**Kick-off: reject box for the solar cell stringer**

Our stringer's cameras find chipped, cracked and misprinted cells before soldering. The robot needs an open box to lay them in, and customers need spares. We expect 300 a year.

**Cells.** 156 ±0.5 mm square, 0.17 to 0.22 mm thick, up to 13 g each. Allow 0.3 mm per cell in a stack, for print and bow. The box must take at least 40 between emptyings.

**Robot.** We can teach the drop point to suit the box. A cell edge may land up to 4 mm from its intended place in any direction.

**Place in the machine.** A flat, level shelf with adjustable edge stops, for an outline up to 210 x 210 mm. Nothing may stand more than 25 mm above the shelf. The box lifts out without tools.

**Emptying.** The operator reaches over the line, lifts the box by two opposite edges, and must get the whole stack out in one movement. A gloved finger needs 20 mm. The empty box may weigh 250 g at most. Filled to the rim and held this way, it may sag 2 mm. Cells must stay in it while it is carried.

**Handling.** Any side must take an outward push of 20 N at its top. No cell may wedge in a gap. Dark splinters must show up and come away with a vacuum cleaner, then a cloth damp with water or isopropanol.

**Surroundings.** Room air, 15 to 40 °C.

**Making.** Our plastics sheet fabricator will build it, with one person at the bench. Tooling may cost €500 in total; the works cost should stay below €12 a box.

The designer's answer:

**What the cells ask for**

Forty cells at 0.3 mm make a stack 12 mm high, so I want a pocket somewhat deeper than that. I take 15 mm, which leaves 3 mm above the fortieth cell. Someone will fill it to the brim one day, and with perfectly flat cells that is solid silicon: 156 x 156 x 15 mm at 2.33 g/cm³ is 0.85 kg, or 8.3 N. I rate the floor for 10 N.

Sideways, a cell can be 0.25 mm oversize per edge and land 4 mm off. With 7 mm of room on each side, 2.75 mm remains for making errors and play at the stops. That sets the pocket's width at 156 + 2 x 7 = 170 mm.

**Getting the stack out**

The obvious box has four walls, but 7 mm is no room for a gloved finger. To pinch the stack from two opposite edges I need 20 mm on each, beside cells that may reach 4.25 mm out. That makes a pocket of 156 + 2 x 24.25 = 204.5 mm and leaves less than 3 mm for each wall within the 210 mm the shelf allows. The operator would also have to lift brittle cells over a rim.

So I leave one side out altogether. Three walls stop the stack on three sides, and it slides out through the fourth over a floor with no lip. The opening is the full 170 mm. The price is that nothing holds the cells at the front: the shelf must be level, as the brief promises, and the box must be carried with its front tipped slightly up.

I keep the outline square at 190 mm. The pocket then runs 180 mm from the back wall to the front edge, and a cell taught to its middle has 12 mm before and behind it. At the worst landing its edge is still 7.75 mm inside the front. The taught point lies 95 mm from either side of the box and 100 mm from its rear face.

**One block, a moulding, or strips on a board**

An injection mould costs thousands of euros, so the €500 limit rules it out. A pocket routed from a 20 mm board needs no tool, but it turns 170 x 180 x 15 mm of a 190 x 190 x 20 mm block into chips, 64% of what we pay for. It also cuts away the board's smooth skin just where cells slide and splinters must be wiped off.

Three strips cemented on a flat base waste little and keep that skin as the floor. I expect this choice to serve the €12 best. Screws would add holes for splinters to collect in, and more bench work.

**Foam board rather than solid sheet**

The material is PVC, bought as white rigid foam board of 0.55 g/cm³. White shows dark splinters, PVC takes water and isopropanol, and solvent cement joins it to itself. The box contains 263 cm³, so it weighs 145 g. In solid PVC at 1.4 g/cm³ the same shape would weigh 368 g, well over the limit.

Thin solid sheet would bring the mass down, but it gives the walls narrow feet. A 20 N push at the rim acts 15 mm above the joint. If only 30 mm of a 3 mm wide foot bears it, the cement sees 300 / (30 x 3² / 6) = 6.7 MPa. I count on no more than 2 MPa from a gap-filling cement.

Foam makes a thick wall cheap in weight, so I take 10 mm. The same sum then gives 300 / (30 x 10² / 6) = 0.6 MPa. The moment then goes into the 5 mm base, where 30 mm of width sees 300 / (30 x 5² / 6) = 2.4 MPa, against a yield of about 17 MPa.

**The floor when it is lifted**

Held by its side edges, the base spans 190 mm. I count only the 156 mm length of floor under the cells and ignore the back wall, which cannot help much at the open front. With 5 mm board, 11 N including its own weight, and a low modulus of 800 MPa, 5WL³/384EI gives 0.76 mm. The stack lies on the middle of the span, which brings it to about 0.9 mm. In 3 mm board the same formula gives 2.6 mm under the 8.3 N of cells alone, so I take 5 mm, which leaves some margin. The total height becomes 20 mm.

**Cutting the pieces**

The base is routed from 5 mm board on a vacuum table with a 6 mm cutter. It is a plain square with outside corners only, and both skins stay whole. Laser cutting is out, because PVC gives off hydrogen chloride.

The walls are strips 10 mm wide, ripped from 15 mm board and sawn to length. Standing them this way makes the board's thickness the wall's height, so the skin forms both the rim and the foot. If all three walls of a box come from one board, their tops come close to level even if it is off its nominal thickness. The inner faces are sawn and grainier than the floor; I accept that, since cells only touch them at their edges.

With a 3 mm saw cut, a box uses 550 mm of strip at a 13 mm pitch, so a year's walls take about 2.1 m². One 1,220 x 2,440 mm sheet covers that.

At the corners, the back wall runs the full 190 mm and the side walls, 180 mm long, butt against its inner face. Mitres would need angled cuts for no gain. With butts, each side wall can be pushed home until the joint closes, and any error in its length ends up at the open front, where no other piece meets it. Both ends are square, so one piece serves either side. An end sawn half a degree out gapes 0.13 mm over 15 mm, which the cement fills. The edges at the foot stay sharp, because a chamfer there would make a groove for a cell to wedge in.

**Squaring and cementing**

The pieces have no rebates or pins, so a jig locates them: an HDPE plate with two fences 20 mm high at a right angle, and an HDPE spacer of 180 x 170 x 15 mm. The cement does not take on HDPE. These are plain blocks, which suits the tooling limit.

1. Degrease the pieces and lay the base in the corner of the fences.
2. Cement the back wall on from above, against both fences.
3. Coat the first side wall's foot and rear end, set it down 2 mm short along the side fence, and slide it up to the back wall.
4. Lay in the spacer and fit the second side wall along it in the same way.
5. Clamp a batten against the free side, weight the rims and leave it for about four hours, a time still to be proved.
6. Draw the spacer out at the front, clean off squeezed-out cement and ease the free edges of the rim.

At 300 a year, little more than one box per working day, one jig and one person keep up. The only bought parts are the board and the cement.

**Check against the brief**

- 40 cells: met; 12 mm of stack in a 15 mm pocket.
- Landing error of 4 mm: met; 2.75 mm left at the sides and 7.75 mm at the front.
- Outline and height: met; 190 x 190 x 20 mm.
- Lifts out without tools: to be tested; the box lies loose, but it has no handles, so gloved hands must squeeze its sides where the stops leave them bare.
- Whole stack out in one movement: the open front allows it; to be tested with gloves.
- Cells stay in when carried: missed by the box alone; the operator must keep the front tipped up. This is the main trade-off of the open side. Before release, the front needs a gate that stays shut while the box is carried, takes the 20 N push, leaves no gap that a cell can enter and opens for emptying. The model doesn't have this gate yet; its front is still open.
- Empty mass: met; 145 g.
- Sag of 2 mm: about 0.9 mm by calculation; to be tested.
- 20 N on any side: 0.6 MPa in the joint; to be tested, as it depends on the cementing.
- No wedging: cement must fill every joint, with gaps under the walls below 0.1 mm; to be checked on each box.
- Splinters and cleaning: white board and a smooth floor serve this; the sawn wall faces are to be tested.
- 15 to 40 °C: met. The board softens from about 63 °C, so the box must stay clear of the soldering heaters. Ketones attack it.
- €12 and €500: not costed. Stock board, straight cuts and a simple jig serve both.

A cracked box is replaced whole, since its joints cannot be undone.

design.py (build123d, millimetres) builds the pieces and their assembly, and ends with product, the parts list, where each made piece names the folder of its shop programs. Its other words: bodies: what moves as one, the first standing still; joins: how the copies of a body hold; order: each copy with the way it comes from, and how far; carries: the load of its use; yearly: how many are made in a year; spec: the ratings, loads, sizes and flows of such a product.

FILE: design.py
"""Reject (NG) cell box of a solar stringer: three walls cemented on a base, open toward -x."""
from build123d import *


CELL = 156  # square solar cell, trade size
CELL_ROOM = 7  # beside the cell
WALL_T = 10
WALL_H = 15  # the thickness of the board that the strips are ripped from
BASE_T = 5  # stock board, plain underneath, with the walls standing on it

POCKET_W = CELL + 2 * CELL_ROOM
SIZE = POCKET_W + 2 * WALL_T  # square outline
SIDE_L = SIZE - WALL_T  # the side walls butt against the back wall
HEIGHT = BASE_T + WALL_H
POCKET_X = -WALL_T / 2  # middle of the pocket and of the side walls
WALL_AT = (SIZE - WALL_T) / 2  # from the middle of the box to the middle of a wall
VOLUME = SIZE * SIZE * HEIGHT - POCKET_W * SIDE_L * WALL_H

DENSITY = 0.55  # g/cm3
STOCK = f"white rigid PVC foam board, {DENSITY} g/cm3"
GRADE = "PVC"
BOARD = {"material": GRADE, "stock": STOCK, "finish": "white plastic"}
STACK_WEIGHT = 10  # N, rated; cells to the brim weigh 8.3
HAND_PUSH = 20  # N, outward on a rim
PUSHED_HOME = [[-2, 0, 0], [0, 0, 2 * WALL_H]]  # a side wall is set down, then slid up to the back wall


def make_base():
    with BuildPart() as base:
        with BuildSketch():
            Rectangle(SIZE, SIZE)
        extrude(amount=BASE_T)
    return base.part


def wall_strip(length):
    """Square edges: the rim is flush over the corner joints, and no cell wedges under the foot."""
    with BuildPart() as wall:
        with BuildSketch():
            Rectangle(length, WALL_T)
        extrude(amount=WALL_H)
    return wall.part


def make_back_wall():
    return wall_strip(SIZE)


def make_side_wall():
    return wall_strip(SIDE_L)


if __name__ == "__main__":
    base, back_wall, side_wall = make_base(), make_back_wall(), make_side_wall()
    assembly = Compound(children=[
        Location((0, 0, 0)) * base,  # Base-1
        Location((WALL_AT, 0, BASE_T), (0, 0, 90)) * back_wall,  # Back wall-1
        Location((POCKET_X, WALL_AT, BASE_T)) * side_wall,  # Side wall-1
        Location((POCKET_X, -WALL_AT, BASE_T)) * side_wall,  # Side wall-2
    ])

product = {
    "name": "Solar stringer NG cell box",
    "yearly": 300,
    "pieces": {
        "Base": {"folder": "base", **BOARD},
        "Back wall": {"folder": "back_wall", **BOARD},
        "Side wall": {"folder": "side_wall", **BOARD},
    },
    "bodies": {"box": ["Base-1", "Back wall-1", "Side wall-1", "Side wall-2"]},
    "joins": [  # gap-filling PVC cement, which closes the sawn butt joints
        ["Back wall-1", "Base-1", "glue"],
        ["Side wall-1", "Base-1", "glue"],
        ["Side wall-2", "Base-1", "glue"],
        ["Side wall-1", "Back wall-1", "glue"],
        ["Side wall-2", "Back wall-1", "glue"],
    ],
    "jig": f"HDPE plate with two square fences {HEIGHT} high, at the back (+x) and at +y; "
           f"HDPE spacer {SIDE_L} x {POCKET_W} x {WALL_H} between the side walls; a clamped batten at -y",
    "order": [
        {"put": ["Base-1"]},  # into the corner of the fences
        {"put": ["Back wall-1"], "from": [0, 0, 1], "travel": 2 * WALL_H},  # against both fences
        {"put": ["Side wall-1"], "path": PUSHED_HOME},  # along the side fence
        {"put": ["Side wall-2"], "path": PUSHED_HOME},  # along the spacer
    ],
    "carries": [{"on": ["Base-1"], "newtons": STACK_WEIGHT}],
    "spec": {
        "size": [SIZE, SIZE, HEIGHT],
        "grams": round(VOLUME / 1000 * DENSITY),
        "mates": [
            ["Base-1", f"square solar cell {CELL}", [POCKET_X, 0, BASE_T], [0, 0, 1]],
            ["Base-1", "stringer shelf", [0, 0, 0], [0, 0, -1]],  # it lies level between the machine's stops
        ],
        "wafer": CELL,
        "range_c": [15, 40],
        "loads": [
            {"on": "Back wall-1", "newtons": HAND_PUSH, "way": [1, 0, 0], "at": [WALL_AT, 0, HEIGHT]},
            {"on": "Side wall-1", "newtons": HAND_PUSH, "way": [0, 1, 0], "at": [0, WALL_AT, HEIGHT]},
            {"on": "Side wall-2", "newtons": HAND_PUSH, "way": [0, -1, 0], "at": [0, -WALL_AT, HEIGHT]},
        ],
    },
}
